We fit guarding systems to industrial sites, and one customer needs eyes over a fenced yard that patrols can't see across. We ask for a surveillance drone that takes off and lands vertically, cruises on a fixed wing, and watches one area with a stabilised camera.

1. We need 50 aircraft a year at a middle price, without tooling that so few can't repay.
2. Take-off mass is 2.85 kg, camera included.
3. The battery is 21.6 V nominal, to suit the chargers on site. Hover takes 520 W, on which we plan the spare packs.
4. One charge gives 45 minutes of circling after a vertical take-off, with the landing in reserve. Circling speed is 18 m/s at most.
5. Span is at most 1.7 m, and length at most 1.15 m over everything that turns. The wings come off with one hand tool.
6. The structure bears 3 g in turns and gusts, from -15 to 40 °C, and light showers.
7. The camera turns at least 140 degrees to each side and looks from level to straight down. In hover at most a fifth of the lifting drives' vibration reaches it.
8. If one lifting motor stops, the aircraft still lands under control.
9. It senses obstacles all round, and the ground.
10. A person clear of the propellers can make every propeller's drive dead with one hand. The battery changes without tools.
11. It starts from and lands in our cradle, which we shape to it. It talks to our ground station by 2.4 GHz radio and 4G.
12. The maker is a small shop for powder printing, machining and sheet metal. Its printer takes 380 mm, and it lays up no laminate.

# The design

**What sets the loads**

Three cases size the structure: hover, a lifting motor lost in hover, and 3 g on the wing. The shop's limits decide the rest. Without laminate the shells are printed nylon, which is heavier. Adding up the pieces gives about 3.27 kg, so I size for 32 N of weight, not for the 28 N that the brief allows.

**Separate drives for lifting and cruising**

Tilting rotors would serve both phases, but each needs a pivot, bearings and a servo in the path of the thrust, and a jammed one prevents a landing. A separate pusher costs 68 g of motor, 6 g of propeller and 13 g of controller and heat sink: 87 g, or 3% of the mass. I take the pusher and accept the drag of the stopped lift rotors.

**Two rotors at each corner**

Four single rotors would be simpler and a little more efficient, but one failure would lose the aircraft. So each of four stations carries two motors back to back, turning opposite ways, with 279 mm propellers.

Hover needs about 0.09 N m a rotor. The centre of gravity lies about 30 mm ahead of the rotors' centre, so the front pair of stations carries (255 + 30)/510 = 56% of the weight. That is 0.10 N m a rotor, against 0.11 rated. If a front motor stops, its partner must give 9 N in place of 4.5, which takes about 0.20 N m of its 0.21 peak. Shifting load to the other diagonal eases this.

The motors stand on milled 6061 half blocks, clamped round a 25 x 24 mm carbon boom, 486 mm long. At peak a station lifts about 18 N, 207 mm ahead of the nearest passage for a pylon bolt. There the boom has about 160 mm³ left, so 3.7 N m gives 23 MPa. A laser-cut cap ties the two halves at the nose. Each boom hangs under the wing in a nylon pylon that also houses its four speed controllers.

**A wing for slow circles, cut to the printer**

A 1.5 m span with chords of 196 to 152 mm gives about 0.26 m². At a lift coefficient of 1.1 the wing stalls at √(2 x 32/(1.225 x 0.26 x 1.1)) = 13.5 m/s, so it can circle at 16.

Nylon is about seventy times less stiff than carbon tube. The tubes therefore take the bending, and 0.8 mm PA12 skins give the shape. At 3 g each half wing lifts 48 N, or 0.064 N/mm, and I leave out the relief from the weight of wing and boom:

- At the root, 0.064 x 675²/2 = 14.6 N m acts on the 14 x 13 joiner (69 mm³): 211 MPa.
- Where the joiner's sleeve ends, 7.6 N m acts on the 10 x 9 spar (34 mm³): about 225 MPa.

Carbon tube bears about 600 MPa.

The printer's limit splits each half wing 365 mm out. The outer panel is 260 mm long, and a separate tip of 50 closes it. The pod splits once. Its centre hull, at about 379 mm over the tail boom's socket, is the longest printed piece.

Nylon shrinks by 0.11 mm a metre and kelvin, and the tubes hardly at all. A spar bonded along its whole length would strain the skins, so it is bonded only where inner and outer panel meet. From 20 to -15 °C the inner panel shrinks 1.4 mm along it, and the spar has 2 mm free at the root.

**A tail that passes under the pusher**

The tail could hang on longer lift booms, but that means two extensions of about 300 mm and a surface between them. One 22 x 21 mm tube, 240 mm long, does the work if it passes under the propeller. This caps the propeller at 178 mm, and the gap to the boom is only about 6 mm. Two panels, each 38 degrees above the horizontal, do the work of tailplane and fin with two servos.

**Torque at the moving surfaces**

At 16 m/s a ruddervator sees 157 Pa x 0.226 m x 0.034 m x 0.034 m x 0.5 = 0.02 N m, and an aileron less. The 8 mm servos give 0.1 N m rated. Arm and horn are both 11 mm, so the surface follows the servo one to one. Carbon pins of 2 mm form the hinges. Their play, with that of the pushrod's eyes, is 0.9 degrees.

**A camera that rides soft**

The turret hangs under the nose, ahead of the wing, with a free view downward. Looking level to the side, its wide lens takes in the front lower rotors. Pan and tilt are direct gimbal motors with 0.02 N m rated. About 0.2 kg, taken as a disc of 40 mm radius, has 1.6 x 10⁻⁴ kg m², so pan reaches its 90 degrees/s in under 20 ms. A brass disc balances the camera on its tilt axis.

Four silicone dampers of 1.2 N/mm carry 212 g, which bounces at √(4800/0.212)/2π = 24 Hz. The rotors turn at 85 Hz in hover, so about 1/((85/24)² - 1) = 0.09 of their shake gets through.

**Power and leads**

Six cells in series give 21.6 V. Two in parallel, at 5 Ah each, give 216 Wh and 120 A, against 117 A with every drive at its peak. The pack sits in the nose, where it balances tail and pusher.

Motors, propellers, controllers, servos, camera, autopilot, radio and modem are bought. A power board and the autopilot hang under a printed tray, with their sockets toward the belly's opening. Each wing root has a blind-mate connector for power and signals. Phase leads run inside the booms, tail leads inside the tail boom, and the camera's leads through hollow shafts.

Air enters by a sunk inlet in the belly cover and leaves by two slots in the stern. A hole in the keel drains rain.

**How each family is made**

At 50 a year, moulds don't pay. Shells are sintered PA12, mostly standing on a rib or on end, with openings for the powder. Motor blocks are milled from three sides. Flat aluminium plates, horns and the turret's yoke are laser-cut 5052, and the yoke is then bent. Pushrods are bent wire, and the turret's axle and lens ring are turned.

**Assembly and service**

The turret, pack and avionics tray are built on the bench. The nose is bonded to the centre hull, and the tray goes in from below. The tail is bonded next, then the cowl with its motor is screwed on. Each wing is bonded from its three sections before its aileron goes in. It then slides on the joiner and takes one M4 bolt. Propellers go on last.

In service a sprung latch frees the hatch. The battery comes out after two plugs and a strap. Four screws open the belly and two the cowl.

**Check against the brief**

1. Volume: no piece needs a mould. Price: not costed; printing, machining, bought parts and bench hours have to be added up before release.
2. Mass 2.85 kg: missed, at about 3.27 kg, because of the nylon shells. Film over open ribs must replace the closed skins outboard of the pylons and on the tail; inboard they keep the lift booms from twisting the wing. These 0.46 m² of 0.8 mm nylon weigh about 0.37 kg, less the film and the edges that it needs, so other pieces must give the rest of the 0.42 kg, the nose's first, as a lighter tail shifts the balance forward. What stiffness the film costs has to be worked out, since the ribs aren't bonded to their spars and could twist on them.
3. 21.6 V: met. Hover at 520 W: missed. The four discs cover 0.245 m², so 32 N needs 234 W ideally, and about 630 W at 37% overall. At 2.85 kg it would take 630 x (2.85/3.27)^1.5 = 513 W, so it hangs on the same saving, and on the 37%, which has to be measured in hover.
4. 45 minutes: to be tested. Drag of about 5.7 N at 16 m/s is 91 W. At 55% drive efficiency, and with 17 W for avionics, that makes about 180 W. Nine tenths of the pack, less two minutes of hover, lasts about 58 minutes. Speed: 16 m/s, to be tested.
5. Span 1,500 mm and length 1,034 mm over the front propellers: met. Wings off with one hex key: met.
6. 3 g: the tubes bear it; the nylon collars and bonds are to be tested. Cold: the spar has room, but the pack gives less charge and voltage at -15 °C, and hover and circling have to be tested with it that cold. Heat and showers: to be tested.
7. Pan 160 degrees each way, tilt from 15 up to 120 down: met. Vibration: 0.09 vertically by the sum above; sideways to be tested.
8. Motor loss: to be tested. Without a shift of load a front partner would need 0.20 of its 0.21 N m, which leaves next to nothing for control. So the autopilot, which isn't set for this yet, must take 2.5 N off this station and the one diagonally opposite and add it to the other two, which leaves the partner at 0.20 x 6.5/9 = 0.14 N m.
9. Obstacles: six sensors with 65 degree cones close the circle at the horizon, and a seventh looks down. Alone they would leave strips up to 0.9 m wide unseen beside the nose's and tail's views, out to about 41 m ahead and 46 m astern. So one more sensor on each side of nose and tail cone looks into these strips, past the propellers. From about 0.9 m off the airframe outward this closes the circle, but for a slit of 33 mm between each wing tip's two views, which ends 1.5 m out. Nearer it is missed: a corner ahead of and behind each wing stays hidden, and how the autopilot is to remember what has passed into it has to be worked out. Nor is it shown that the sensors see an obstacle or the ground early enough: their range in daylight has to be measured and set against the speed.
10. The arming button sits on the tail cone, 135 mm behind the rear discs, and cuts all nine propellers' drives: met. Battery change by hand: met.
11. Landing in the cradle: to be tested. There is no landing gear, so the cradle must hold the pod and leave turret and lower rotors free. Both links are aboard: met.
12. Printed pieces under 380 mm: met by only 1 mm at the centre hull, and only if the 380 is a finished size. Laid out about 3% larger against shrinkage, it takes about 390 mm of the bed. The shop has to say which it means; if it is the bed, the pod's split must move aft. No lay-up: met.

The 6 mm under the pusher is the spot that I would watch first, since a strike could bring the aircraft down. The tail boom's own flexing hardly touches it: the propeller turns about 10 mm behind the collar that holds the boom, and there 3 N m from the tail bends a tube of 2 x 10⁸ N mm² by 3,000 x 10²/(2 x 2 x 10⁸), under 0.001 mm. How far the nylon round collar and motor gives has to be tested.

The model that follows doesn't have the lighter shells yet. The tests of the load shift, of the stern and of the wings' collars and bonds hold up the first flight, the hidden corners and lighter shells the delivery.

design.py (build123d, millimetres) builds the pieces and their assembly, and ends with product, the parts list, where each made piece names the folder of its shop programs. Its other words: bodies: what moves as one, the first standing still; joins: how the copies of a body hold; joints: a tree, each at 0 in the pose drawn; holds_by: the pair that keeps a setting, or hand, or load; flexible: thin and springy; loops: pins that close a linkage; cables: drawn only; order: each copy with the way it comes from, and how far; show: about six seconds of the product at work; in_place: wound, tied or threaded where it sits; yearly: how many are made in a year; spec: the ratings, loads, sizes and flows of such a product; turn: leaves its place by turning; drives: what moves each axis; tools: tool points with their payload; balances: it walks, flies, swims or balances. Part 1 of 5:

FILE: design.py
"""A VTOL fixed-wing surveillance drone with four coaxial lift stations, a pusher, a V-tail and a camera turret."""

import math
from bisect import bisect
from dataclasses import dataclass
from functools import cache
from itertools import accumulate

from build123d import *

# Sizes are in the aircraft's axes: x forward, y left, z up, zero under the middle of the rotors. HEADING turns the whole into the shop's frame.
HEADING = Rot(0, 0, -90)
UP, DOWN, AHEAD, AFT, LEFT, RIGHT = (Vector(v) for v in ((0, 0, 1), (0, 0, -1), (1, 0, 0), (-1, 0, 0), (0, 1, 0), (0, -1, 0)))

SKIN = 0.8
RIB = 0.8
LEDGE = 1.8  # wall under a cover's rim
BOND = 0.1  # glue line
SEAM = 0.4  # gap round a cover
SHEET = 1.5  # the flat aluminium plates and the battery floor
FULLNESS = 2.3  # of the hulls' sections; 2 is an ellipse
TRAILING_EDGE = 1.0
CLEAR = {2: 2.4, 2.5: 2.9, 3: 3.4, 4: 4.5}  # clearance holes, by thread
INSERT_L = {2: 3, 2.5: 4, 3: 6, 4: 6}  # heat-set inserts, by thread; their hole is 1 larger than the thread
PILOT = 1.7  # for 2.2 thread-forming screws

# Pod. Rows: x, belly, back, half widths low, in the middle and high, and the share of the height over which belly and back are round
NOSE_X, NOSE_Z, STERN_X = 374, 135.5, -238
POD = ((NOSE_X - 0.2, NOSE_Z - 3, NOSE_Z + 3, 3, 3, 3, 0.5, 0.5),
       (368, 121, 149, 16, 16, 16, 0.5, 0.5),
       (352, 107, 160, 30, 30, 30, 0.5, 0.5),
       (320, 92, 173, 44, 44, 44, 0.5, 0.5),
       (270, 80, 185, 56, 57, 56, 0.49, 0.48),
       (200, 71, 192, 61, 62, 62, 0.47, 0.44),
       (100, 67, 193, 61, 63, 63, 0.45, 0.4),
       (0, 66, 191.5, 53, 60, 58, 0.45, 0.37),
       (-75, 65, 189.5, 36, 50, 45, 0.42, 0.33),
       (-150, 57, 190.5, 21, 31, 28, 0.23, 0.21),
       (-200, 45.5, 191.5, 16, 17, 21.5, 0.11, 0.145),
       (STERN_X, 49, 189, 14, 7, 15.5, 0.09, 0.105))
HULL_SPLIT = 111  # the pod is longer than the printer
ROOT_FILLET = (20, 36, 5.5, 9)  # how far the wing's fairing runs onto the pod: ahead, behind, above, below
FRAME_T, FRAME_DEPTH = 1.2, 6  # bulkheads
FRAMES_X = (-88, 38)
NOSE_FRAME_X = 272
FLANK_SEAM, FAIRING_SEAM = ((-70, 131), (140, 131)), ((-70, 146.5), (30, 146.5), (62, 148.5), (92, 158))  # seen from the side
GROOVE = (0.5, 0.3)  # these seams' width and depth
HATCH = ((105, 215), (105, 194), (122, 165), (158, 150), (316, 150), (331, 166), (331, 215))  # its seam, seen from the side
HATCH_R, RIM = 20, 4  # the seam's corners; width of the ledge under a cover
HATCH_PAD_AT, HATCH_PAD = (137, -16), (20, 30)  # side and free height of the foam that lifts the hatch when the latch lets go
LATCH_X, LATCH_Z, LATCH_TRAVEL = 99, 185, 5  # the knob, and the bolt's height
LATCH_CASE = (84, 108, 8, 7)  # from x, to x, width, height
LATCH_RAMP = (30, 8.5)  # under the hatch's eye: angle and height; it pushes the bolt back as the hatch shuts
COWL_X, COWL_Z, COWL_LAP = -190, 142, 12
COWL_SCREW_X, COWL_SCREW_Z = -197.5, 151  # one screw from above and one from behind
COWL_DISH, COWL_PAD = (11, 7, 1.4), 2  # the oval dish round the upper screw, and the wall under it
FIREWALL_WALL = 2.5
PHASE_D, PHASE_AT, PHASE_HOLE = 2.3, 10.1, (11, 8.5)  # the pusher's three 18 AWG leads, and their distance from its axis; that of their hole, which passes a 3.5 bullet beside two of them, and its diameter
SPACER_D, SPACER_BORE, WASHER = 4.5, 3.2, (7, 3.2, 0.5)  # aluminium spacers carry the M3 screws' preload past the nylon
BELLY = ((106, 36), (-45, 36), (-108, 25))  # the belly cover: x, half width
BELLY_END_RIM, BELLY_TOP = 11, 98
BELLY_SCREWS = [(100.5, 11), (100.5, -11), (-102, 6), (-102, -6)]
BELLY_SLOT = 3.7  # the cover's two rear holes are slots, which take up what cover and hull differ in length
# Cooling air comes in by a sunk NACA inlet in the belly, passes the avionics, and is drawn out at the stern by the pusher
INLET, INLET_RAMP = ((90, 5), (68, 7.5), (48, 13), (30, 17)), 7.5  # x and half width, from its point to its lip; the ramp's angle
OUTLET, OUTLETS_Z = (21, 9), (98, 122)  # two slots in the stern
DRAIN_X, DRAIN_D = -192, 2.5  # rain that comes in with the air leaves at the keel
DOWN_SENSOR_X = -60
SENSOR_D, SENSOR_L = 8, 10  # range sensors
NOSE_SENSOR = (368, 0, 124)  # it looks straight ahead from under the pitot
SIDE_SENSORS = ((346, 33, 124, 40), (-556, 13.5, 99, 125))  # x, y, z and bearing, on the flanks of nose and tail cone: they see the strips beside the views ahead and astern, dip like the wing tips', and have no propeller in view
PITOT_D, PITOT_L = 3, 20  # flush in the nose

# Wing
SPAN = 1500
ROOT_Y, WING_Z = 75, 169
WING_SPLIT = 365  # a wing is longer than the printer
WING_TIP = (50, 117, 6, 13, 4)  # length; how far the leading and trailing edges fall back; upturn; squareness
TIP_SENSORS, TIP_SENSOR_DIP = ((-5, 719, 179, 61), (-38, 719, 180.5, 119)), 14  # x, y, z and bearing; their cones meet those of nose and tail at the horizon, and nothing of the aircraft is in their view
SENSOR_VIEW, SCOOP_D, SCOOP_L = 65, 5.6, 35  # a scoop in the tip's underside starts round their two windows and leaves their cone free
CORNER_SEAM = ((30, 672), (36, 641), (68, 602))  # an arc round the tip's front corner, seen from above
TIP_THICK = 0.035  # thickness over chord at the very end
END_RIB = 1.0
INNER_RIBS, OUTER_RIBS = (85, 175, 191, 278), (462, 545)
RIB_WINDOWS = ((0.47, 0.66),)  # as shares of the chord; the leads run here
JOINT_WINDOWS = ((0.07, 0.28), (0.47, 0.68))  # in the bonded end ribs
SPAR_X, SPAR_D, SPAR_BORE = 8, 10, 9
JOINER_X, JOINER_Z, JOINER_D, JOINER_BORE = 27, 175, 14, 13
SLEEVE_D, SLEEVE_BORE, SLEEVE_L = 15, 14.1, 188
END_ROOM = 2  # nylon grows and shrinks along the carbon tubes, so each slides in all collars but one, and has this room at a free end
TONGUE_X, TONGUE_Z, TONGUE, WING_BOLT_Y = 52, 171.5, (12, 18, 8), 11
LEAD_IN, TUBE_LEAD_IN = 1.5, 0.3  # chamfers of the wing's blind fit
PLUG_X, PLUG_Z, PLUG, PLUG_PIN = -22, 172.5, (26, 10, 8), (8.5, 4)  # blind-mate connector; its power pins' place and diameter
CUSHION = 1.2  # the socket floats in foam, so that its contacts carry no load
PIN_X, PIN_Z, PIN_D, PIN_L, PIN_OUT = -62, 172, 4, 32, 22  # incidence pin; it enters its slot before tongue and connector meet
POWDER_HOLES = ((-70, 0, 5), (15, -8, 4), (40, 0, 5))  # x, height over the camber line, diameter; they let the powder out of the cells at the pylon's hard point
PEG_X, PEG_D = -52, 4  # clocks the bonded sections

# Tail
TAIL_Z, TAIL_ANGLE = 108, 38  # apex of the V, and each panel's angle over the horizontal
TAIL_ROOT = 24  # seam between cone and panel, from the apex
TAIL_BLEND = (26, 20, 0.7)  # the panel flows into the cone: over this length, its leading edge runs forward and its thickness grows by this share
TAIL_TIP = (39, 52, 0, 0, 2.1)
CONE = ((-398, 71.8, 98.8, 13.3, 13.3, 13.3, 0.5, 0.5),
        (-425, 73, 111, 15, 15, 13, 0.38, 0.45),
        (-455, 76, 118, 15.5, 17, 16, 0.36, 0.4),
        (-510, 82, 119, 14.5, 17, 17, 0.45, 0.42),
        (-570, 89, 115, 11.5, 12, 12, 0.5, 0.48),
        (-620, 95, 108, 6.5, 6.5, 6.5, 0.5, 0.5))
TAIL_RIBS = (100, 180)
TAIL_RODS = ((-468, 5, 4, 190), (-534, 3, 0, 40))  # x at the apex, diameter, bore, length; the spar runs right through its last collar
TAIL_ROD_SWEEP, TAIL_ROD_START = 17, 4
TAIL_WEB_AT, TAIL_WEB_Z = 8, 105  # in the cone a web ties each pair of rod sockets to the skins: its place along the rods, and its lower edge, under which leads and powder pass
TAIL_LEAD_X = -508
TAIL_BOOM_D, TAIL_BOOM_BORE = 22, 21
TAIL_BOOM_AT, TAIL_BOOM_RISE = (-275, 0, 68), 8
TAIL_BOOM_FRONT, TAIL_BOOM_BACK, TAIL_COLLAR = 72, -168, 12  # along the boom; it is bonded from the collar's mouth to its front
TAIL_SOCKET_WALL, TAIL_FRAME_X, TAIL_FRAME_Z = 1.4, -202, 90  # a bulkhead shuts the keel at the socket's end
TAIL_PIN_AT, TAIL_PIN_D = 24, 3  # clocks the tail
BUTTON, BUTTON_X, BUTTON_Z = (12, 16, 14), -530, 97  # on the cone's left flank, behind all rotors: body, depth and bezel

HINGE_PIN_D, KNUCKLE, KNUCKLES = 2, 4, (0.07, 0.5, 0.93)
HINGE_BORE, HINGE_DRILL, HINGE_LOOSE = 2.05, 28, 2.2  # drilled so deep from an open end, and sintered larger beyond; with the eyes of horn and arm, a flap has 0.9 degrees of play
TAIL_HINGE_MOUTH = -9  # where the ruddervator's pin enters the panel's root
AILERON_PIN_OUT = 30  # the aileron's pin comes in through the wing tip, and can be drawn there
KNUCKLE_PLAY = (0.6, 0.25, 0.6)  # on each side; the middle knuckle locates the flap
FLAP_GAP, FLAP_END, COVE_LIP = 0.5, 1.0, 1.6
ARM = 11  # servo arm and horn are equal and parallel
WIRE_D, WIRE_R, WIRE_OFF, WIRE_LEG = 1.5, 1.5, 2.6, 3.2  # pushrod: wire, bend radius, offset from the horn's middle, and how far the leg passes it
HORN_EYE, ARM_EYE = 1.55, 1.52
KEEPER = (4, WIRE_D - 0.08, 0.8)  # push-on washer: diameter, bore, thickness
HORN_TAB = (-15, -5, 0.8)  # from x, to x, top
SERVO = (-5.5, 18, 8, 17)  # case from x, to x, thickness, height
SERVO_LUGS, SERVO_LUG_T, SERVO_NECK = (-9.2, 21.7), 1.5, 3.2
SERVO_COVER = (-13.5, 26, -22, 4)  # x about the shaft, y about the horn
SERVO_SEAT = 2.5  # screw heads under the servo's middle

# Lift booms
BOOM_Y, BOOM_Z, STATION_X = 258, 125, 255
BOOM_D, BOOM_BORE = 25, 24
# Each pylon bolt clamps a flange of the pylon against a flat land under the wing: 500 N, which is 9 MPa under its washer
PYLON_BOLTS, PYLON_BOLT_L = (48, -58), 10
PYLON_FOOT, PYLON_FLANGE, PYLON_WASHER = 37.5, 3, (9, 3.2, 0.8)  # the lands' height over the boom's axis; the flange's thickness; ISO 7093 M3
PYLON_LANDS, PYLON_BOSS_D, SADDLE_GAP = (18, 12), 8, 0.3  # the lands' widths across the boom, and their length; the saddle stands clear, so that only they bear
KEY_WAY_D = 6  # the bolts go in through the boom
PYLON_KEY = (6.5, 3, 1.8)  # a peg outboard of the front bolt keeps the other side's pylon off: its offset, diameter and length
PYLON_SLEEVE = (-104, 68, 76, 13.5, 15)  # from x, collar from x, to x, radius, the collar's radius
PYLON_FIN = ((5, 73, -101, 12.4), (14, 72, -99, 11.6), (23, 66, -96, 10.8), (33, 65, -95, 10.6), (43, 69, -95, 11.2), (53, 74, -96, 12.4))  # height over the boom, nose, tail, half width
PYLON_VENTS = (-72, -66, -46, -40, -34)
LEAD_SLOT = (-22, 12, 10)  # in the boom's top: from x, to x, width
ESC, ESC_X, ESC_Z = (28, 5, 13), (28, -38), 23  # speed controllers
BLOCK_R, BLOCK_H, BLOCK_GAP, BLOCK_WALL, BLOCK_FLOOR = 16, 17, 0.25, 1.1, 2
SOCKET_X, SOCKET_HALF, SOCKET_R, SOCKET_FLARE = -35, 13.5, 13.8, 0.26
BLOCK_NOSE_X, BLOCK_NOSE, BLOCK_NOSE_R = 23, 12, 5  # its end, its half width and height, its blend
BLOCK_POCKETS, POCKET_R = ((28, 11, 10.5), (28, 21.6, 4), (-18, 27.4, 11.5), (-17, 21, 14.5)), 4.5  # from the chamber to x, width, depth; the cap covers the first two
BOOM_END, CLAMP_X, CLAMP_SEAT = -12, -22, 14  # from the motors' axis
CAP_SCREW_Y, CAP_SCREW_Z, CAP_THREAD, CAP_DRILL = 8, 6.5, 5.5, 7.5
MOTOR_HOLES = [(9.5, 0), (-9.5, 0), (0, 8), (0, -8)]  # the standard 16 x 19 M3 motor base
MOTOR_LEAD, MOTOR_LEAD_D, MOTOR_RELIEF_D = 8.5, 5.5, 7
MOTOR_PORTS = [(a * MOTOR_LEAD, b * MOTOR_LEAD) for a in (1, -1) for b in (a, -a)]  # under the base's four openings: one passes the leads with their bullets, the others air
LIFT_MOTOR = (36, 28, 24, 18, 6)  # bell, stator, height, propeller seat, stack
PUSH_MOTOR = (28, 22, 30, 13, 16)
MOTOR_FOOT, BELL_RING = 3.5, 2.5  # the ring line round a bell lies this far from its lip
PROP_SCREWS = [(6, 0), (-6, 0)]  # the standard M3 pair, 12 apart
LIFT_PROP, LIFT_HUB = (279.4, 114), (22, 14, 5)  # diameter and pitch; the hub's length, width and height
LIFT_BLADE = ((0.055, 10, 4), (0.14, 17, 2.6), (0.27, 28, 2.1), (0.42, 27, 1.8), (0.62, 22, 1.4), (0.82, 16, 1.1), (0.95, 10, 0.8), (1, 4, 0.6))  # share of the radius, chord, thickness
HIDDEN_PROP_TURN = 55  # the rear lower propellers
PUSHER_Z, PUSHER_TURN = 174, 42
PUSH_PROP, PUSH_HUB = (178, 178), (14, 8)
PUSH_BLADE = ((0.05, 7.5, 5), (0.17, 10, 3.4), (0.33, 15, 2.4), (0.52, 17, 1.9), (0.72, 15, 1.4), (0.9, 11, 1), (1, 5, 0.7))
PUSH_SHAFT_D, PUSH_SHAFT_L = 5, 14
SPINNER_D, SPINNER_L, SPINNER_COLLAR, SPINNER_THREAD, SPINNER_DRILL, SPINNER_BAR = 13, 16, 3, 7.2, 9, (12, 2)  # the bar hole: height, diameter
SPINNER_SPOT = (3, 3)  # a spot face at each mouth of the bar hole: diameter, distance from the axis
FIREWALL_D = 30

# Turret: sizes from the ball's centre
TURRET_X, TURRET_R = 212, 45
BALL_R, BALL_HALF, BALL_WALL = 44, 28.5, 0.9  # the ball is the lowest point
CHEEK_Y, CHEEK_TOP, CHEEK_NECK, CHEEK_BAND = 29.2, 27, (43.5, 36), 8
CHEEK_SCREWS, CHEEK_SEAT = [(12.5, 16.5), (-12.5, 16.5)], 2
YOKE_Y, YOKE_TOP, YOKE_W, YOKE_END_R, YOKE_BEND = 29.5, 50, 34, 12, 2
YOKE_T = 2  # one diameter of thread for its M2 screws; also the axle's flange
YOKE_LEAD_Z, YOKE_WINDOW = 38, (16, 11)
GIMBAL_D, GIMBAL_H, GIMBAL_BORE = 28, 11, 5
CABLE_BUSH = (9.5, 8, 11.4, 0.6)  # hole, bore, flange, its thickness
LINER_BORE = 4  # in the tilt axle
GIMBAL_HOLES = [(8 * math.cos(math.radians(a)), 8 * math.sin(math.radians(a))) for a in (45, 135, 225, 315)]  # M2 on a 16 circle
PLATE, DAMPER_AT, DAMPER, DAMPER_STUD = 54, 22, 8, 5
# The dampers are hollow silicone balls of 1.2 N/mm: the turret's 212 g hang at 24 Hz, sag 0.4, and get a tenth of the rotors' 85 Hz
DAMPER_BALL, DAMPER_END, DAMPER_CORE = (12, 1), (6, 1), (4.4, 3.6)  # diameter and wall; the bonded ends; the tapped core, on which it bottoms
PAN_STOP_Y, PAN_STOP = 20, (3, 8)  # a self-clinching stud in the yoke meets one in the plate at 171 degrees each way
WELL_R, WELL_LIP, DECK_T = 47.5, 28, 1.2  # the turret sways 1.3 on its dampers in the transition; beyond 2.5 the well's lip stops it
BEARING = (8, 16, 5)  # 688
AXLE_FLANGE_D, AXLE_PILOT_D, AXLE_SCREWS = 21, 10, [(8, 0), (-8, 0)]
LID_R, LID_T, LID_SEAT, LID_BOSS = 30, 1.2, 2, 3.2
LID_SCREWS = [(26.5 * math.cos(math.radians(a)), 26.5 * math.sin(math.radians(a))) for a in (0, 120, 240)]
CUP_FLOOR = 2
SNOUT_X, SNOUT_R = 43, (26, 19)  # its face; its radius at the ball and at the face
BEZEL_D, BEZEL_BORE, BEZEL_X = 37, 29, (38, 43, 46, 49)  # spigot's end, shoulder, the window's seat, face
BEZEL_THREAD, BEZEL_PITCH, BEZEL_RELIEF = 32, 0.75, (31, 1.2)  # M32 x 0.75: it unscrews, to focus the lens or take it out
BEZEL_SEAT_D = 34  # the ring that carries this thread is bonded into the snout
WINDOW_D, WINDOW_T = 31, 1.2
CAMERA = (-24, 0, 26)  # from x, to x, side
FOCUS_RING, FOCUS_GAP = (12, 1.5), 1.2  # a squeezed O-ring behind the lens keeps its focus
TRIM, TRIM_X = (20, 6), -41.5  # a brass disc balances the ball on its tilt axis
CAMERA_SCREWS = [(9, 9), (-9, 9), (9, -9), (-9, -9)]
DECK_Z = BALL_R + YOKE_TOP + YOKE_T + GIMBAL_H + SHEET + DAMPER
DECK_RIB_X, DECK_RIB_H = 17.5, 1.8  # two ribs carry the battery floor, so that the strap passes under it
FLOOR_Z = DECK_Z + DECK_T + DECK_RIB_H

# Battery and avionics
CELL_D, CELL_L, CELL_PITCH, CELL_COLUMNS = 21.4, 70, 22.4, 6  # 21700 cells over their wrap, 6 in series, 2 in parallel
PACK_L, PACK_H = CELL_COLUMNS * CELL_PITCH + 1.6, 2 * CELL_PITCH + 1.6
HOLDER_T, HOLDER_Y, SHRINK_T = 4.5, 28.5, 0.2
CELL_CAP_D, CELL_RING, PAPER_T = 9, (21, 10), 0.3  # the plus cap, and the fish-paper ring that keeps the strips off the can round it
PACK_END = 5.5  # pole tabs, leads and board lie in this room, under end papers and sleeve
CASE_L = PACK_L + 2 * (PACK_END + PAPER_T)
STRIP_T, STRIP_W, STRIP_TAB = 0.3, 10, (17, 20)  # battery strip, sold nickel-plated: 6 mm2 of copper in every link and tab
STOP = (6, 66, 12, 1.5)  # the battery's end stops: foot, width, height, wall
BATTERY_X, STRAP_X, STRAP_W, STRAP_T = 199, TURRET_X, 20, 1.2
FLOOR, FLOOR_RAIL, STRAP_EAR = (118.5, 304, 36), 29, 41  # from x, to x, half width; that of its windows, and that at the strap
# The pack has no loose lead: its socket is bonded into a head on its top, whose spine covers both leads, and the aircraft's plug lies free beside it
MAIN_PLUG, MAIN_PITCH, MAIN_LEAD_D = (24, 11, 18), 12, 5.3  # AS120: length, width, height of each half; its poles' pitch; 10 AWG
MAIN_X, MAIN_FACE_Y = -1.5 * CELL_PITCH, 14.5  # the socket's middle and its mouth, from the pack's middle
HEAD_FOOT, HEAD_PEG, HEAD_RIB = (28, 0.9), (2.4, 3), (2, 3.5)  # a foot on each cell holder, with two pegs; the ribs' thickness, and their height beside the plug
PEG_SLOT = 3.4  # one peg of each foot stands in a hole, the other in a slot of this length
LEAD_X, LEAD_Z = PACK_L / 2 + PACK_END / 2, PACK_H + 3.9  # the leads rise at the pack's ends and run along its top
SPINE = (PACK_L + 4, MAIN_LEAD_D + 2 * (BOND + SKIN), LEAD_Z + MAIN_LEAD_D / 2 + BOND + SKIN)  # length, width, top
LEAD_CLIP = (49.5, 116, 3)  # a clip on the hull grips the plug's two leads: y, z, thickness
CHARGE_PORT, CHARGE_Y = (21.7, 7.4, 10), -20  # 12-way Micro-Fit 3.0 on the protection board: charging pair, seven taps, thermistor, data pair
TRAY, TRAY_Z, TRAY_T = ((92, 30), (-45, 30), (-94, 21)), 130, 1.2
TRAY_WINDOWS = ((52, 40, 42), (5, 14, 22), (-20.5, 9, 46))  # x, length, width; the tray's own leads pass through the last
TRAY_SCREWS = [(86, 22), (86, -22), (FRAMES_X[0], 14), (FRAMES_X[0], -14)]
POWER_BOARD, POWER_BOARD_X, POWER_HOLES = (96, 58, 1.6), 34, [(x, y) for x in (44, 2, -44) for y in (25, -25)]
POWER_PLUGS = {"battery": (41.5, 0), "left wing": (15, -23.5), "right wing": (15, 23.5), "pusher": (5, 0), "button": (33, 23.5),
               "radio": (-44, 18.3), "gimbal": (-44, 11.2), "computer": (-44, 3.3), "autopilot": (-44, -6.6), "servos": (-44, -16.6)}
BULLET_PITCH = 16  # the battery's two 6 mm bullets, one male and one female
POST_D, POST_H = 5, 4.5
AUTOPILOT, AUTOPILOT_X, GEL_T = (46, 40, 13), -50, 3
# A keyed socket for each of the autopilot's cables: x, y and ways, at the 1.25 pitch of JST-GH
PILOT_SOCKETS = {"nose": (17, -12, 4), "power": (17, 0, 6), "servos": (17, 12.5, 6), "left wing": (8.5, 9.5, 10), "right wing": (8.5, -9.5, 10),
                 "computer": (0, -12, 6), "belly": (0, 0, 4), "radio": (0, 12, 6), "compass": (-8.5, -12, 6), "pusher": (-8.5, 12, 4),
                 "right tail": (-17, -10, 4), "tail sensor": (-17, 0, 4), "left tail": (-17, 10, 4)}
RADIO, RADIO_X, RADIO_HOLES = (31, 31), -64, [(x, y) for x in (12.75, -12.75) for y in (12.75, -12.75)]  # the standard 25.5 square
COMPUTER, COMPUTER_X, COMPUTER_HOLES = (55, 40), 52, [(x, y) for x in (24, -24) for y in (16.5, -16.5)]
MODEM, MODEM_X, MODEM_HOLES = (30, 42), 5, [(11, 17), (-11, -17)]
MODULE_T = 1.2  # the modules' boards
AERIAL_AT, AERIAL = (-36, 24), (5, 46)
PUSH_ESC, PUSH_ESC_AT = (32, 6, 16), (-52, 112)  # x and z of its window in the left flank, under the wing
SINK, SINK_FINS, SINK_SCREWS = (44, 20, 1), (31, 0.8, 4.5, 4.4, 5), [(19.2, 0), (-19.2, 0)]  # its heat sink, in the outside air; the fins' length, thickness, height, pitch and number
FAN, FAN_BORE, FAN_HUB, FAN_BLADES = (20, 6), 18.6, 10, 5  # on the video computer's heat sink
GNSS_X, GNSS_Z = -150, 171  # on a shelf under the pod's back: the compass is 270 from the pack, and the sky is clear
AIRSPEED_AT, BEACON_AT = (292, 13), (292, -13)
GIMBAL_BOARD_X, IMU_X = 19, -12
# Bought boards: length, width, holes, and what stands on them as x, y, length, width, height
MODULES = {
    "Speed controller": (ESC[0], ESC[2], (), [(0, 0, ESC[0] - 0.4, ESC[2] - 0.4, 3.8), (8, 0, 8, 8, ESC[1])]),
    "Pusher controller": (PUSH_ESC[0], PUSH_ESC[2], (), [(0, 0, PUSH_ESC[0] - 0.4, PUSH_ESC[2] - 0.4, 4.5), (9, 0, 9, 10, PUSH_ESC[1])]),
    "Gimbal controller": (13, 32, (), [(0, 0, 7, 7, 2.4), (0, 10, 6, 6, 2.4), (0, -10, 6, 6, 2.4)]),
    "Camera inertial sensor": (14, 12, (), [(2, 0, 4, 4, 2.2), (-4.5, 0, 4, 8, 4)]),
    "Battery protection board": (CELL_L, 20, (), [(19, 0, 16, 12, 5), (0, -4, 12, 8, 2.6)]),  # the fuse lies between the pole's tab at its left end and the lead at its middle
    "Satellite receiver": (25, 25, (), [(-1, 0, 18, 18, 7), (10.4, 0, 4, 14, 5)]),
    "Airspeed sensor": (20, 16, (), [(4, 0, 9, 10, 7), (-7.5, 0, 4, 14, 5)]),
    "Identification beacon": (24, 16, (), [(3, 0, 15, 13, 3.6), (-9.5, 0, 4, 14, 5)]),
    "Radio": (*RADIO, RADIO_HOLES, [(0, 0, 20, 26, 7), (13, 0, 4, 10, 5.5)]),
    "Video computer": (*COMPUTER, COMPUTER_HOLES, [(0, 0, 30, 30, 4), *((0, y, 30, 1, 10) for y in range(-12, 13, 4)), (24, 0, 5, 20, 5), (-24, 0, 5, 20, 5)]),
    "Modem": (*MODEM, MODEM_HOLES, [(-2, 0, 22, 27, 3.8), (12, 0, 4, 10, 5)]),
}


@dataclass(frozen=True)
class Panel:
    """A straight-tapered flying surface along y, with one hinged flap and its servo."""

    span: float
    lead: tuple  # x of the leading edge at root and tip
    trail: tuple
    rise: float
    thick: float
    camber: float
    hinge: tuple  # (x, y) of the hinge line's ends
    horn_y: float  # along the hinge
    servo: tuple  # the servo's shaft: ahead of the hinge, and above it

    def row(self, y):
        f = y / self.span
        return (y, self.lead[0] + f * (self.lead[1] - self.lead[0]), self.trail[0] + f * (self.trail[1] - self.trail[0]), f * self.rise, self.thick)

    def middle(self, x, y):
        """The point of the camber line at x, y."""
        _, lead, trail, rise, _ = self.row(y)
        u = (lead - x) / (lead - trail)
        return Vector(x, y, rise + 4 * self.camber * (lead - trail) * u * (1 - u))

    def half(self, x, y):
        _, lead, trail, _, thick = self.row(y)
        return foil_half((lead - x) / (lead - trail), lead - trail, thick)

    def body(self, y0, y1, wall=0.0):
        return Solid.make_loft([foil(foil_points(self.row(y), self.camber, wall)) for y in (y0, y1)], ruled=True)

    def tip(self, sizes, wall=0.0, count=9):
        """The rounded end beyond the span; with a wall, the room in it."""
        length, nose, tail, upturn, squareness = sizes
        outlines = []
        for k in range(7 if wall else count + 1):
            u = 1 - (1 - k / count) ** 2
            y, lead, trail, rise, thick = self.row(self.span + u * length)
            lead -= nose * (1 - math.sqrt(1 - 0.96 * u**squareness)) / 0.8
            trail, rise, thick = trail - tail * u**2, rise + upturn * u**3, thick - (thick - TIP_THICK) * u**2.2
            front, back, chord = lead - (2.8 + 10 * u**2) * wall, trail + (15 + 14 * u**2) * wall, lead - trail
            points = foil_points((y, front, back, rise, (thick * chord - (2.4 + 1.2 * u**2) * wall) / (front - back)), 0)
            outlines.append(foil([p + UP * 4 * self.camber * (lead - p.X) * (p.X - trail) / chord for p in points]))
        return Solid.make_loft(outlines)

    @property
    def hinge_length(self):
        return (self.middle(*self.hinge[1]) - self.middle(*self.hinge[0])).length

    @property
    def frame(self):
        """The flap's axes: y along the hinge, x forward along its chord."""
        start, end = (self.middle(*p) for p in self.hinge)
        along, ahead = (end - start).normalized(), start - self.middle(self.row(start.Y)[2], start.Y)
        up = ahead.cross(along).normalized()
        return Plane(start, x_dir=along.cross(up), z_dir=up).location


WING = Panel(span=625, lead=(84, 64), trail=(-112, -88), rise=15, thick=0.125, camber=0.02, hinge=((-73, WING_SPLIT), (-66, 625)), horn_y=62, servo=(42, -3.5))
TAIL = Panel(span=260, lead=(-431, -527), trail=(-594, -633), rise=0, thick=0.115, camber=0, hinge=((-562, 33), (-601, 256)), horn_y=33, servo=(28, 0))


def block(x0, x1, y0, y1, z0, z1):
    return Solid.make_box(x1 - x0, y1 - y0, z1 - z0, Plane((x0, y0, z0)))


def rod(start, end, d):
    way = Vector(end) - Vector(start)
    return Solid.make_cylinder(d / 2, way.length, Plane(start, z_dir=way))


def foil_half(u, chord, thick):
    """Half thickness of a NACA four-digit section at u of its chord."""
    return 5 * thick * chord * (0.2969 * math.sqrt(u) - 0.126 * u - 0.3516 * u**2 + 0.2843 * u**3 - 0.1036 * u**4) + u * TRAILING_EDGE / 2


def foil_points(row, camber, wall=0.0, count=12):
    """Points from the trailing edge under the section, round its nose and back; with a wall, those of its inside."""
    y, lead, trail, rise, thick = row
    chord, end = lead - trail, 1.0

    def point(turn):
        u = 1 - math.cos(turn)
        return Vector(lead - u * chord, y, rise + 4 * camber * chord * u * (1 - u) + math.copysign(foil_half(u, chord, thick), turn))

    while wall and foil_half(end, chord, thick) < wall + 0.4:
        end -= 0.002
    turns = [math.acos(1 - end) * k / count for k in range(-count, count + 1)]
    if not wall:
        return [point(t) for t in turns]
    return [point(t) + Vector(0, 1, 0).cross(point(t - 0.005) - point(t + 0.005)).normalized() * wall for t in turns]


def foil(points):
    return Wire([Edge.make_spline(points, parameters=list(range(len(points)))), Edge.make_line(points[-1], points[0])])


def hull_pace(rows, x):
    """A measure along the hull that is dense where a nose is round."""
    return math.sqrt((NOSE_X if rows is POD else rows[0][0] + 100) - x)


def hull_row(rows, x):
    """The row at x, on smooth curves through the given ones."""
    at, s = [hull_pace(rows, r[0]) for r in rows], hull_pace(rows, x)
    k = min(max(bisect(at, s) - 1, 0), len(rows) - 2)
    step = at[k + 1] - at[k]
    t = (s - at[k]) / step

    def slope(j, i):
        a, b = max(j - 1, 0), min(j + 1, len(rows) - 1)
        return step * (rows[b][i] - rows[a][i]) / (at[b] - at[a])

    return (x, *((1 + 2 * t) * (1 - t) ** 2 * rows[k][i] + t * (1 - t) ** 2 * slope(k, i) + t * t * (3 - 2 * t) * rows[k + 1][i] + t * t * (t - 1) * slope(k + 1, i) for i in range(1, 8)))


def hull_width(row, z, wall=0.0):
    """Half width of a row at height z."""
    _, belly, back, low, middle, high, round_low, round_high = row
    u = (z - belly - wall) / (back - belly - 2 * wall)
    end, cap = (low, max(1 - u / min(round_low, 0.5), 0)) if u < 0.5 else (high, max(1 - (1 - u) / min(round_high, 0.5), 0))
    return (middle - wall + (end - middle) * math.cos(math.pi * u) ** 2) * max(1 - cap**FULLNESS, 0) ** (1 / FULLNESS)


@cache
def hull_rim(rows, x, count=20):
    """Evenly spaced points from belly to back on the left side."""
    row = hull_row(rows, x)
    heights = [row[1] + (row[2] - row[1]) * (1 - math.cos(k * math.pi / 300)) / 2 for k in range(301)]
    fine = [(hull_width(row, z) if 0 < k < 300 else 0, z) for k, z in enumerate(heights)]
    run = [0, *accumulate(math.dist(a, b) for a, b in zip(fine, fine[1:]))]
    spots = [(bisect(run, s := run[-1] * k / count) - 1, s) for k in range(1, count)]
    between = [[a + (b - a) * (s - run[i]) / (run[i + 1] - run[i]) for a, b in zip(fine[i], fine[i + 1])] for i, s in spots]
    return [Vector(x, *p) for p in (fine[0], *between, fine[-1])]


def hull_section(rows, x, wall=0.0, keep_x=False):
    """The hull's outline across x; with a wall, the outline that lies so far under its surface."""
    points = hull_rim(rows, x)
    if wall:
        ahead = [(p - q) / 0.05 for p, q in zip(points, hull_rim(rows, x - 0.05))]
        around = [Vector(0, 1, 0), *(b - a for a, b in zip(points, points[2:])), Vector(0, -1, 0)]
        sunk = [p + a.cross(r).normalized() * wall for p, a, r in zip(points, ahead, around)]
        level = x if keep_x else sum(p.X for p in sunk) / len(sunk)
        points = [p + a * (level - p.X) for p, a in zip(sunk, ahead)]
    step = (points[1] - points[0]).length
    sides = [Edge.make_spline([Vector(p.X, s * p.Y, p.Z) for p in points], [(0, s * step, 0), (0, -s * step, 0)], parameters=list(range(len(points))), scale=False) for s in (1, -1)]
    return Wire(sides)


@cache
def hull(rows, wall=0.0):
    """The smooth body through the rows; with a wall, the room in it."""
    count = 26 if rows is POD else 10
    first, last = hull_pace(rows, rows[0][0]), hull_pace(rows, rows[-1][0])
    steps = [*range(count), *([count - 0.5] if rows is POD else []), count]  # closer at the stern, where the keel turns
    places = [rows[0][0] + first**2 - (first + (last - first) * k / count) ** 2 for k in steps]
    return Solid.make_loft([hull_section(rows, x, wall) for x in places])


@cache
def root_fairing(wall=0.0):
    """The left wing's stub, which flows from the root seam into the pod; with a wall, the room in it."""
    root = [p + Vector(0, ROOT_Y, WING_Z) for p in foil_points(WING.row(0), WING.camber, wall)]
    ahead, behind, above, below = (size * (0.85 if wall else 1) for size in ROOT_FILLET)

    def on_pod(x, z):
        return Vector(x, hull_width(hull_row(POD, x), z, wall + 0.3), z)

    turns = [math.pi * (2 * k / (len(root) - 1) - 1) for k in range(len(root))]
    corners = [on_pod(p.X, p.Z) for p in root]
    feet = [on_pod(p.X + (ahead - behind) / 2 + (ahead + behind) / 2 * math.cos(t), p.Z + (above if t > 0 else below) * math.sin(t)) for p, t in zip(root, turns)]
    rings = [foil([a * (1 - t) ** 2 + b * 2 * t * (1 - t) + c * t**2 for a, b, c in zip(root, corners, feet)]) for t in (0, 0.2, 0.4, 0.6, 0.8, 1)]
    core = foil([Vector(p.X, 4, WING_Z + (p.Z - WING_Z) * 0.8) for p in root])
    faces = [*Shell.make_loft(rings).faces(), *Shell.make_loft([rings[-1], core], ruled=True).faces(), Face(rings[0]), Face(core)]
    return Solid(Shell(faces)).fix()


def prism(outline, start, end):
    """A flat outline, drawn out along its normal from start to end."""
    face = outline.faces()[0] if not isinstance(outline, Wire) else Face(outline)
    way = max((UP, LEFT, AHEAD), key=lambda v: abs(v.dot(face.normal_at())))
    return Solid.extrude(face.moved(Location(way * (start - way.dot(face.center())))), way * (end - start))


def facing(at, way):
    """A place whose z points along way."""
    return Plane(at, z_dir=way).location


def opposite(place):
    """The same place on the right side."""
    plane = Plane(place)
    return Plane(*(Vector(v.X, -v.Y, v.Z) for v in (plane.origin, plane.x_dir, plane.z_dir))).location


def both(place):
    return [place, opposite(place)]


def paired(solids):
    return [s for solid in solids for s in (solid, solid.mirror(Plane.XZ))]


def right_hand(left):
    with BuildPart() as part:
        add(left.mirror(Plane.XZ))
    return part.part


def insert_hole(place, thread, mouth=0.0, beyond=1.5):
    """The hole for a heat-set insert whose top lies at place, with room for the screw's tip."""
    return [place * rod((0, 0, -INSERT_L[thread]), (0, 0, mouth), thread + 1), place * rod((0, 0, -INSERT_L[thread] - beyond), (0, 0, -1), thread + 0.3)]


def funnel(place, d, lead_in):
    """The chamfer at the mouth of a hole that runs along place's -z."""
    return place * Solid.make_cone(d / 2, d / 2 + lead_in + 0.5, lead_in + 0.5, Plane((0, 0, -lead_in)))


def sensor_socket(place):
    return place * rod((0, 0, -SENSOR_L - 1.2), (0, 0, 9), SENSOR_D + 2.4)


def sensor_bore(place):
    return [place * rod((0, 0, -SENSOR_L), (0, 0, 16), SENSOR_D + 2 * BOND), place * rod((0, 0, -SENSOR_L - 2), (0, 0, -1), SENSOR_D / 2)]


def belly_z(x, y=0.0):
    row = hull_row(POD, x)
    return next(z for k in range(2000) if hull_width(row, z := row[1] + k * 0.02) >= abs(y))


def on_flank(x, z, depth):
    """A place so deep under the pod's left flank: z points outward, x forward."""
    def at(dx, dz):
        return Vector(x + dx, hull_width(hull_row(POD, x + dx), z + dz), z + dz)

    ahead, up = at(1, 0) - at(-1, 0), at(0, 1) - at(0, -1)
    return Plane(at(0, 0), x_dir=ahead, z_dir=up.cross(ahead)).location * Pos(0, 0, -depth)


def tip_sensor(x, y, z, bearing):
    turn, dip = math.radians(bearing), math.radians(TIP_SENSOR_DIP)
    return facing((x, y, z), (math.cos(turn) * math.cos(dip), math.sin(turn) * math.cos(dip), -math.sin(dip)))


# Places
WING_AT = Pos(0, ROOT_Y, WING_Z)
TAIL_AT = Pos(0, 0, TAIL_Z) * Rot(TAIL_ANGLE, 0, 0)
PYLON_AT = Pos(0, BOOM_Y, BOOM_Z)
TURRET_AT = Pos(TURRET_X, 0, BALL_R)
PACK_AT = Pos(BATTERY_X, 0, FLOOR_Z + SHEET + SHRINK_T)
TAIL_BOOM = Pos(TAIL_BOOM_AT) * Rot(0, TAIL_BOOM_RISE, 0)
FIREWALL_AT = Plane((STERN_X, 0, PUSHER_Z), x_dir=UP, z_dir=AFT).location
SENSORS = [Plane(NOSE_SENSOR, x_dir=LEFT, z_dir=AHEAD).location,
           *(p for s in TIP_SENSORS for p in both(tip_sensor(*s))),
           facing((CONE[-1][0], 0, (CONE[-1][1] + CONE[-1][2]) / 2), AFT),
           facing((DOWN_SENSOR_X, 0, belly_z(DOWN_SENSOR_X) + 0.8), DOWN),
           *(p for s in SIDE_SENSORS for p in both(tip_sensor(*s)))]
BELLY_SEATS = [facing((x, y, round(belly_z(x, abs(y) - 3) - 0.5, 1)), DOWN) for x, y in BELLY_SCREWS]
BELLY_INSERTS = [p * Pos(0, 0, -4.5) for p in BELLY_SEATS]
BUTTON_AT = facing((BUTTON_X, round(hull_width(hull_row(CONE, BUTTON_X), BUTTON_Z + 3) + 0.4, 1), BUTTON_Z), LEFT)
COWL_SEATS = [facing((COWL_SCREW_X, 0, round(hull_row(POD, COWL_SCREW_X)[2] - COWL_DISH[2], 1)), UP), facing((STERN_X, 0, COWL_SCREW_Z), AFT)]
COWL_INSERTS = [COWL_SEATS[0] * Pos(0, 0, -COWL_PAD), COWL_SEATS[1] * Pos(0, 0, -FIREWALL_WALL - BOND)]
TRAY_INSERTS = [facing((x, y, TRAY_Z + TRAY_T), DOWN) for x, y in TRAY_SCREWS]
WING_INSERT = facing((TONGUE_X, ROOT_Y + WING_BOLT_Y, TONGUE_Z - TONGUE[2] / 2), DOWN)
WING_BOLT_AT = WING_INSERT * Pos(0, 0, 3.5)
PYLON_INSERTS = [facing((x, BOOM_Y, BOOM_Z + PYLON_FOOT), DOWN) for x in PYLON_BOLTS]
PYLON_SEATS = [p * Pos(0, 0, PYLON_FLANGE + PYLON_WASHER[2]) for p in PYLON_INSERTS]
PYLON_KEY_AT = Pos(0, PYLON_KEY[0], 0) * PYLON_INSERTS[0]
TAIL_SOCKET_D = TAIL_BOOM_D + 2 * (BOND + TAIL_SOCKET_WALL)
TAIL_PIN = TAIL_BOOM * Pos(TAIL_PIN_AT, 0, -TAIL_SOCKET_D / 2)
TAIL_ROD_WAY = Vector(-math.sin(math.radians(TAIL_ROD_SWEEP)), math.cos(math.radians(TAIL_ROD_SWEEP)), 0)
TAIL_ROD_AT = [Plane(Vector(x, 0, 0) + TAIL_ROD_WAY * TAIL_ROD_START, x_dir=UP, z_dir=TAIL_ROD_WAY).location for x, *_ in TAIL_RODS]
SPAR_START, SPAR_END = WING.middle(SPAR_X, 3), WING.middle(SPAR_X, WING.span + 6)
SPAR_AT, SPAR_L = facing(SPAR_START, SPAR_END - SPAR_START), round((SPAR_END - SPAR_START).length) - END_ROOM
FROM_WING = WING_AT.inverse()
SINK_AT = on_flank(*PUSH_ESC_AT, 0.5)
PHASE_PORT = Rot(0, 0, 135) * Pos(PHASE_HOLE[0], 0)  # on the firewall


# ---- Pod

def frame_window(x, depth, start, end):
    return prism(hull_section(POD, x, depth, keep_x=True), start, end)


def bulkhead(x, thickness=FRAME_T):
    return block(x - thickness / 2, x + thickness / 2, -65, 65, 40, 210).cut(frame_window(x, FRAME_DEPTH, x - 2, x + 2))


def hatch_prism(grow):
    with BuildSketch(Plane.XZ) as side:
        Polygon(*HATCH, align=None)
        fillet([v for v in side.vertices() if v.Y < 190], HATCH_R)
        if grow:
            offset(amount=grow, kind=Kind.INTERSECTION)
    return prism(side.sketch, -80, 80)


def cowl_prism(front, bottom):
    with BuildSketch(Plane.XZ) as side:
        Polygon((STERN_X - 10, COWL_Z - bottom), (COWL_X + front, COWL_Z - bottom), (COWL_X + front, 215), (STERN_X - 10, 215), align=None)
        fillet(side.vertices().group_by(Axis.X)[-1].sort_by(Axis.Y)[0], 10 + bottom)
    return prism(side.sketch, -50, 50)


def belly_prism(grow, ends=None, top=BELLY_TOP):
    ends = grow if ends is None else ends
    side = [(x + ends * end, y + grow) for (x, y), end in zip(BELLY, (1, 0, -1))]
    with BuildSketch() as plan:
        Polygon(*side, *[(x, -y) for x, y in side[::-1]], align=None)
        fillet(plan.vertices(), 9 + grow)
    return prism(plan.sketch, 40, top)


def seams(width):
    """The lines along the pod's flanks and under the wing's fairing, drawn right across it."""
    with BuildSketch(Plane.XZ) as side:
        with BuildLine():
            Line(*FLANK_SEAM)
            Line(*FAIRING_SEAM[:2])
            Spline(*FAIRING_SEAM[1:], tangents=((1, 0), (1, 0.6)))
        trace(line_width=width)
    return [prism(face, -80, 80) for face in side.sketch.faces()]


def cowl_dish(grow, z0, z1):
    with BuildSketch() as plan:
        SlotOverall(COWL_DISH[0] + 2 * grow, COWL_DISH[1] + 2 * grow)
    return Pos(COWL_SEATS[0].position) * prism(plan.sketch, z0, z1)


def cowl_bosses(grow=0.0):
    """What thickens the cowl's inside: the firewall, and the wall under its rear screw."""
    return block(STERN_X - 5, STERN_X + FIREWALL_WALL + grow, -30, 30, COWL_Z - 3, 215)


def sink_seat(grow, z0, z1):
    return Pos(0, 0, z0) * make_slab(SINK[0] + 2 * grow, SINK[1] + 2 * grow, z1 - z0, 1 + grow)

def make_centre_hull():
    """The pod from the stern to the hatch, with both wing stubs, the bulkheads and the tail boom's socket."""
    tongue_w, tongue_l, tongue_h = TONGUE
    case_from, case_to, case_w, case_h = LATCH_CASE
    latch_top, pin_slot = LATCH_Z + case_h / 2, (PIN_D + 1.2, PIN_D + 0.2)
    plug, pin = Pos(PLUG_X, ROOT_Y, PLUG_Z), Plane((PIN_X, ROOT_Y, PIN_Z), x_dir=AHEAD, z_dir=RIGHT)
    pocket_x, pocket_z = PLUG[0] / 2 + CUSHION, PLUG[2] / 2 + CUSHION
    with BuildPart() as slot:  # long toward the joiner, so that the pin only sets the incidence
        with BuildSketch(pin):
            SlotOverall(*pin_slot)
        extrude(amount=PIN_OUT + 1)
        with BuildSketch(pin.offset(-0.5)):
            SlotOverall(*(size + 2 * LEAD_IN + 1 for size in pin_slot))
        extrude(amount=LEAD_IN + 0.6, taper=45)
    with BuildPart() as tongue:
        with Locations((TONGUE_X, ROOT_Y + tongue_l / 2 - 0.5, TONGUE_Z)):
            Box(tongue_w, tongue_l + 1, tongue_h)
        chamfer(tongue.edges().group_by(Axis.Y)[-1], LEAD_IN)
    stub = [rod((JOINER_X, ROOT_Y - 9, JOINER_Z), (JOINER_X, ROOT_Y, JOINER_Z), SLEEVE_D + 3),
            pin.location * rod((0, 0, 0), (0, 0, 10), PIN_D + 5.4),
            block(TONGUE_X - tongue_w / 2, TONGUE_X + tongue_w / 2, ROOT_Y - 3, ROOT_Y, 150, 190),
            plug * block(-pocket_x - 1, pocket_x + 1, -PLUG[1] - 1, 0, -pocket_z - 1, pocket_z + 1)]
    stub_holes = [slot.part, plug * block(-pocket_x, pocket_x, -PLUG[1], 1, -pocket_z, pocket_z),
                  plug * block(-PLUG[0] / 2 + 1, PLUG[0] / 2 - 1, -PLUG[1] - 2, -1, -PLUG[2] / 2 + 1, PLUG[2] / 2 - 1), *insert_hole(WING_INSERT, 4, 1, 3)]
    keel = [TAIL_BOOM * rod((TAIL_COLLAR, 0, 0), (TAIL_BOOM_FRONT + 4, 0, 0), TAIL_SOCKET_D), TAIL_BOOM * block(TAIL_COLLAR, TAIL_BOOM_FRONT + 4, -30, 30, -30, 2),
            bulkhead(TAIL_FRAME_X), block(TAIL_FRAME_X - FRAME_T / 2, TAIL_FRAME_X + FRAME_T / 2, -30, 30, 40, TAIL_FRAME_Z)]
    with BuildPart() as ledges:  # bands of thicker wall round the openings and behind the seams
        add([cowl_prism(2, 2), belly_prism(2, top=BELLY_TOP + 2), *seams(GROOVE[0] + 1.4)])
        add(hull(POD, LEDGE), mode=Mode.SUBTRACT)
    with BuildPart() as room:
        add([hull(POD, SKIN), *paired([root_fairing(SKIN)])])
        add(block(STERN_X + FRAME_T, HULL_SPLIT + 5, -ROOT_Y + END_RIB, ROOT_Y - END_RIB, 0, 220), mode=Mode.INTERSECT)
        add(ledges.part, mode=Mode.SUBTRACT)
        add([*map(bulkhead, FRAMES_X), bulkhead(HULL_SPLIT, 2 * FRAME_T), *paired(stub)], mode=Mode.SUBTRACT)
        for brace in keel:  # the keel is solid under the boom's axis, and ties the socket to both skins
            add(brace, mode=Mode.SUBTRACT)
        add([*(p * rod((0, 0, 0), (0, 0, -9.5), 8) for p in BELLY_SEATS), COWL_SEATS[0] * rod((0, 0, 2), (0, 0, -8.5), 7), cowl_dish(2.1, -COWL_PAD - 1, 3),
             block(case_from - 1, HULL_SPLIT, -case_w / 2 - 1, case_w / 2 + 1, latch_top - 1, 200), block(GNSS_X - 12, GNSS_X + 12, -40, 40, GNSS_Z - 1, GNSS_Z)], mode=Mode.SUBTRACT)
    with BuildPart() as shell:
        add([hull(POD), *paired([root_fairing()]), TAIL_BOOM * rod((TAIL_COLLAR, 0, 0), (TAIL_BOOM_FRONT - 22, 0, 0), TAIL_SOCKET_D)])
        add(block(-300, HULL_SPLIT, -100, 100, 0, 220), mode=Mode.INTERSECT)
        add(room.part, mode=Mode.SUBTRACT)
        # Openings, then the rebates in which the covers lie, and the seams
        add([cowl_prism(-COWL_LAP - 1, -RIM), belly_prism(-RIM, -BELLY_END_RIM, BELLY_TOP + 5)], mode=Mode.SUBTRACT)
        add(Compound([cowl_prism(0, 0), belly_prism(0)]).cut(hull(POD, SKIN + BOND)), mode=Mode.SUBTRACT)
        add([cowl_bosses(BOND) & cowl_prism(0, 0), cowl_dish(1.2, -COWL_PAD, 3), COWL_SEATS[0] * block(-10, 0, -COWL_DISH[1] / 2 - 1.2, COWL_DISH[1] / 2 + 1.2, -COWL_PAD, 3)], mode=Mode.SUBTRACT)
        add(Compound(seams(GROOVE[0])).cut(hull(POD, GROOVE[1])), mode=Mode.SUBTRACT)
        # Post for the cowl's rear screw, beams for the tray, wing tongues, and the spigot for the forward hull
        post_x = STERN_X + FIREWALL_WALL + BOND
        add([rod((post_x, 0, COWL_SCREW_Z), (post_x + 7, 0, COWL_SCREW_Z), 7), block(post_x, post_x + 7, -2.5, 2.5, COWL_Z - 3, COWL_SCREW_Z),
             block(post_x, post_x + 7, -20, 20, COWL_Z - 4, COWL_Z - 2) & hull(POD, SKIN / 2)])
        for x in {x for x, _ in TRAY_SCREWS}:
            add(block(x - 0.8, x + 0.8, -70, 70, TRAY_Z + TRAY_T, TRAY_Z + TRAY_T + 7) & hull(POD, SKIN * 0.75))
        add([p * rod((0, 0, 0), (0, 0, -INSERT_L[3] - 1), 7) for p in TRAY_INSERTS])
        add(paired([tongue.part]))
        spigot = frame_window(HULL_SPLIT, FRAME_DEPTH + BOND, HULL_SPLIT - 1, HULL_SPLIT + 3).fuse(frame_window(HULL_SPLIT, FRAME_DEPTH - 1, HULL_SPLIT - 1, HULL_SPLIT))
        add(spigot.cut(frame_window(HULL_SPLIT, FRAME_DEPTH + 1.1, HULL_SPLIT - 2, HULL_SPLIT + 4), block(100, 120, -70, 70, 160, 200)))
        # A flat seat with a window for the pusher's controller, the air's outlets and the drain
        add([SINK_AT * sink_seat(SKIN + 0.4, -2.4, 0), *(SINK_AT * rod((x, y, -6), (x, y, -1), POST_D) for x, y in SINK_SCREWS)])
        add([SINK_AT * sink_seat(0.2, 0, 3), SINK_AT * Pos(0, 0, -8) * make_slab(PUSH_ESC[0] + 1, PUSH_ESC[2] + 1, 9, 1.5), *(SINK_AT * rod((x, y, -7), (x, y, 1), PILOT) for x, y in SINK_SCREWS),
             rod((DRAIN_X, 0, 40), (DRAIN_X, 0, belly_z(DRAIN_X) + 3), DRAIN_D)], mode=Mode.SUBTRACT)
        with BuildSketch(Plane.YZ.offset(STERN_X)):
            with Locations(*[(0, z) for z in OUTLETS_Z]):
                SlotOverall(*OUTLET, rotation=90)
        extrude(amount=2 * FRAME_T, both=True, mode=Mode.SUBTRACT)
        # Holes
        add([rod((JOINER_X, -ROOT_Y - 1, JOINER_Z), (JOINER_X, ROOT_Y + 1, JOINER_Z), SLEEVE_D + 2 * BOND), *paired(stub_holes),
             TAIL_BOOM * rod((0, 0, 0), (TAIL_BOOM_FRONT, 0, 0), TAIL_BOOM_D + 2 * BOND), TAIL_BOOM * rod((0, 0, 0), (TAIL_BOOM_FRONT + 6, 0, 0), TAIL_BOOM_D - 4),
             funnel(TAIL_BOOM * facing((TAIL_COLLAR, 0, 0), AFT), TAIL_BOOM_D + 2 * BOND, 0.5), TAIL_PIN * rod((0, 0, -1), (0, 0, TAIL_SOCKET_D + 1), TAIL_PIN_D + BOND),
             *(h for p in BELLY_INSERTS for h in insert_hole(p, 2.5, 5)), *(h for p in TRAY_INSERTS for h in insert_hole(p, 3)), *(h for p in COWL_INSERTS for h in insert_hole(p, 2.5, 2)),
             block(case_from - BOND, HULL_SPLIT + 1, -case_w / 2 - BOND, case_w / 2 + BOND, 170, latch_top)], mode=Mode.SUBTRACT)
        with BuildSketch(Plane.XY.offset(latch_top + 2.4)):  # the dish round the latch's knob
            with Locations((LATCH_X - LATCH_TRAVEL / 2, 0)):
                SlotOverall(16, 8)
        extrude(amount=5, mode=Mode.SUBTRACT)
        with BuildSketch(Plane.XY.offset(latch_top - 1)):
            with Locations((LATCH_X - LATCH_TRAVEL / 2, 0)):
                SlotCenterToCenter(LATCH_TRAVEL, 5.4)
        extrude(amount=5, mode=Mode.SUBTRACT)
    return shell.part


def make_forward_hull():
    """The nose, with the hatch's ledge, the turret's well and the bearers of the battery floor."""
    collar_z, well = BALL_R + WELL_LIP, 2 * WELL_R
    clip_y, clip_z, clip_t = LEAD_CLIP
    with BuildPart() as clip:  # the leads snap in from inboard
        with BuildSketch(Plane.XY.offset(clip_z)):
            with Locations((BATTERY_X + MAIN_X, clip_y - 3.5)):
                Rectangle(MAIN_PITCH + MAIN_LEAD_D + 4, 20, align=(Align.CENTER, Align.MIN))
                with GridLocations(MAIN_PITCH, 0, 2, 1):
                    Rectangle(MAIN_LEAD_D - 1, 7, mode=Mode.SUBTRACT)
                    with Locations((0, 3.5)):
                        Circle(MAIN_LEAD_D / 2, mode=Mode.SUBTRACT)
        extrude(amount=clip_t)
    with BuildPart() as ledge:
        add([hatch_prism(2), *seams(GROOVE[0] + 1.4)])
        add(hull(POD, LEDGE), mode=Mode.SUBTRACT)
    with BuildPart() as room:
        add(hull(POD, SKIN))
        add(ledge.part, mode=Mode.SUBTRACT)
        add([bulkhead(HULL_SPLIT, 2 * FRAME_T), bulkhead(NOSE_FRAME_X) & block(0, 400, -70, 70, 0, HATCH[3][1] - 4),
             block(NOSE_FRAME_X - 0.6, NOSE_FRAME_X + 0.6, -70, 70, FLOOR_Z - 6, FLOOR_Z), block(FLOOR[0] + 2, FLOOR[0] + 3.2, -70, 70, FLOOR_Z - 6, FLOOR_Z),
             rod((TURRET_X, 0, 50), (TURRET_X, 0, DECK_Z + DECK_T), well + 2 * SKIN), *map(sensor_socket, (SENSORS[0], *SENSORS[7:9])), clip.part,
             rod((NOSE_X - PITOT_L + 6, 0, NOSE_Z), (NOSE_X + 1, 0, NOSE_Z), PITOT_D + 4.4)], mode=Mode.SUBTRACT)
    with BuildPart() as shell:
        add([hull(POD), rod((TURRET_X, 0, collar_z), (TURRET_X, 0, DECK_Z - 5), well + 2 * SKIN + 0.4)])
        add(block(HULL_SPLIT, NOSE_X + 5, -100, 100, 0, 220), mode=Mode.INTERSECT)
        add(room.part, mode=Mode.SUBTRACT)
        add(hatch_prism(-RIM) & block(HULL_SPLIT + 5, 400, -90, 90, 0, 230), mode=Mode.SUBTRACT)
        add(hatch_prism(0).cut(hull(POD, SKIN + BOND)), mode=Mode.SUBTRACT)
        add(Compound(seams(GROOVE[0])).cut(hull(POD, GROOVE[1])), mode=Mode.SUBTRACT)
        add(block(FLOOR[0] + 2, FLOOR[0] + 8, -FLOOR[2], FLOOR[2], FLOOR_Z - 1, FLOOR_Z))  # shelf under the floor's rear end
        add([block(x - 1, x + 1, -STRAP_EAR, STRAP_EAR, DECK_Z + DECK_T, FLOOR_Z) for x in (TURRET_X - DECK_RIB_X, TURRET_X + DECK_RIB_X)])
        with Locations(*[(TURRET_X + x, y, DECK_Z + DECK_T) for x in (DAMPER_AT, -DAMPER_AT) for y in (DAMPER_AT, -DAMPER_AT)]):
            Hole(CLEAR[2.5] / 2, DECK_T + 0.1)
        add([rod((TURRET_X, 0, 40), (TURRET_X, 0, DECK_Z), well), *(h for p in (SENSORS[0], *SENSORS[7:9]) for h in sensor_bore(p)), rod((NOSE_X - PITOT_L, 0, NOSE_Z), (NOSE_X + 1, 0, NOSE_Z), PITOT_D + 2 * BOND),
             block(HULL_SPLIT - 1, HULL_SPLIT + 3, -2.5, 2.5, 175, LATCH_Z + 2),  # the latch's bolt passes here
             block(TURRET_X - WELL_R - 3, TURRET_X - WELL_R + 3, -7, 7, DECK_Z - 7, DECK_Z - 1)], mode=Mode.SUBTRACT)  # the turret's leads pass here
    return shell.part


def make_hatch():
    tongue_x, eye_x, eye_z = HATCH[-1][0] - RIM, HULL_SPLIT + 6, LATCH_Z - 2.6
    toe = (eye_x + LATCH_RAMP[1] * math.tan(math.radians(LATCH_RAMP[0])), eye_z - LATCH_RAMP[1])
    with BuildSketch(Plane.XZ) as eye:
        Polygon((eye_x, 200), (eye_x, eye_z), toe, (toe[0] + 1.2, toe[1]), (eye_x + 3, eye_z), (eye_x + 3, 200), align=None)
    with BuildPart() as hatch:
        add(hull(POD) & hatch_prism(-SEAM))
        add(hull(POD, SKIN), mode=Mode.SUBTRACT)
        add(block(100, HULL_SPLIT + SEAM, -90, 90, 0, 230), mode=Mode.SUBTRACT)
        add([prism(eye.sketch, -5, 5) & hull(POD, SKIN / 2),  # eye for the latch
             block(tongue_x - 8, tongue_x - 2, -7, 7, 162, 200) & hull(POD, SKIN / 2), block(tongue_x - 3, tongue_x + 3, -7, 7, 162, 200) & hull(POD, LEDGE + 0.2)])  # tongue under the nose deck
        add(rod((HULL_SPLIT, 0, LATCH_Z), (HULL_SPLIT + 12, 0, LATCH_Z), 3.6), mode=Mode.SUBTRACT)
    return hatch.part


def make_cowl():
    """Carries the pusher's motor."""
    with BuildPart() as cowl:
        add(hull(POD) & cowl_prism(-SEAM, -SEAM))
        add(hull(POD, SKIN).cut(cowl_bosses(), cowl_dish(1, -COWL_PAD, 3)), mode=Mode.SUBTRACT)
        add([cowl_dish(0, 0, 3), *(p * rod((0, 0, 1), (0, 0, -4), CLEAR[2.5]) for p in COWL_SEATS)], mode=Mode.SUBTRACT)
        with BuildSketch(Plane(FIREWALL_AT)):
            add(motor_holes([PHASE_PORT], PHASE_HOLE[1], SPACER_D + 2 * BOND))
        extrude(amount=-FIREWALL_WALL, mode=Mode.SUBTRACT)
    return cowl.part
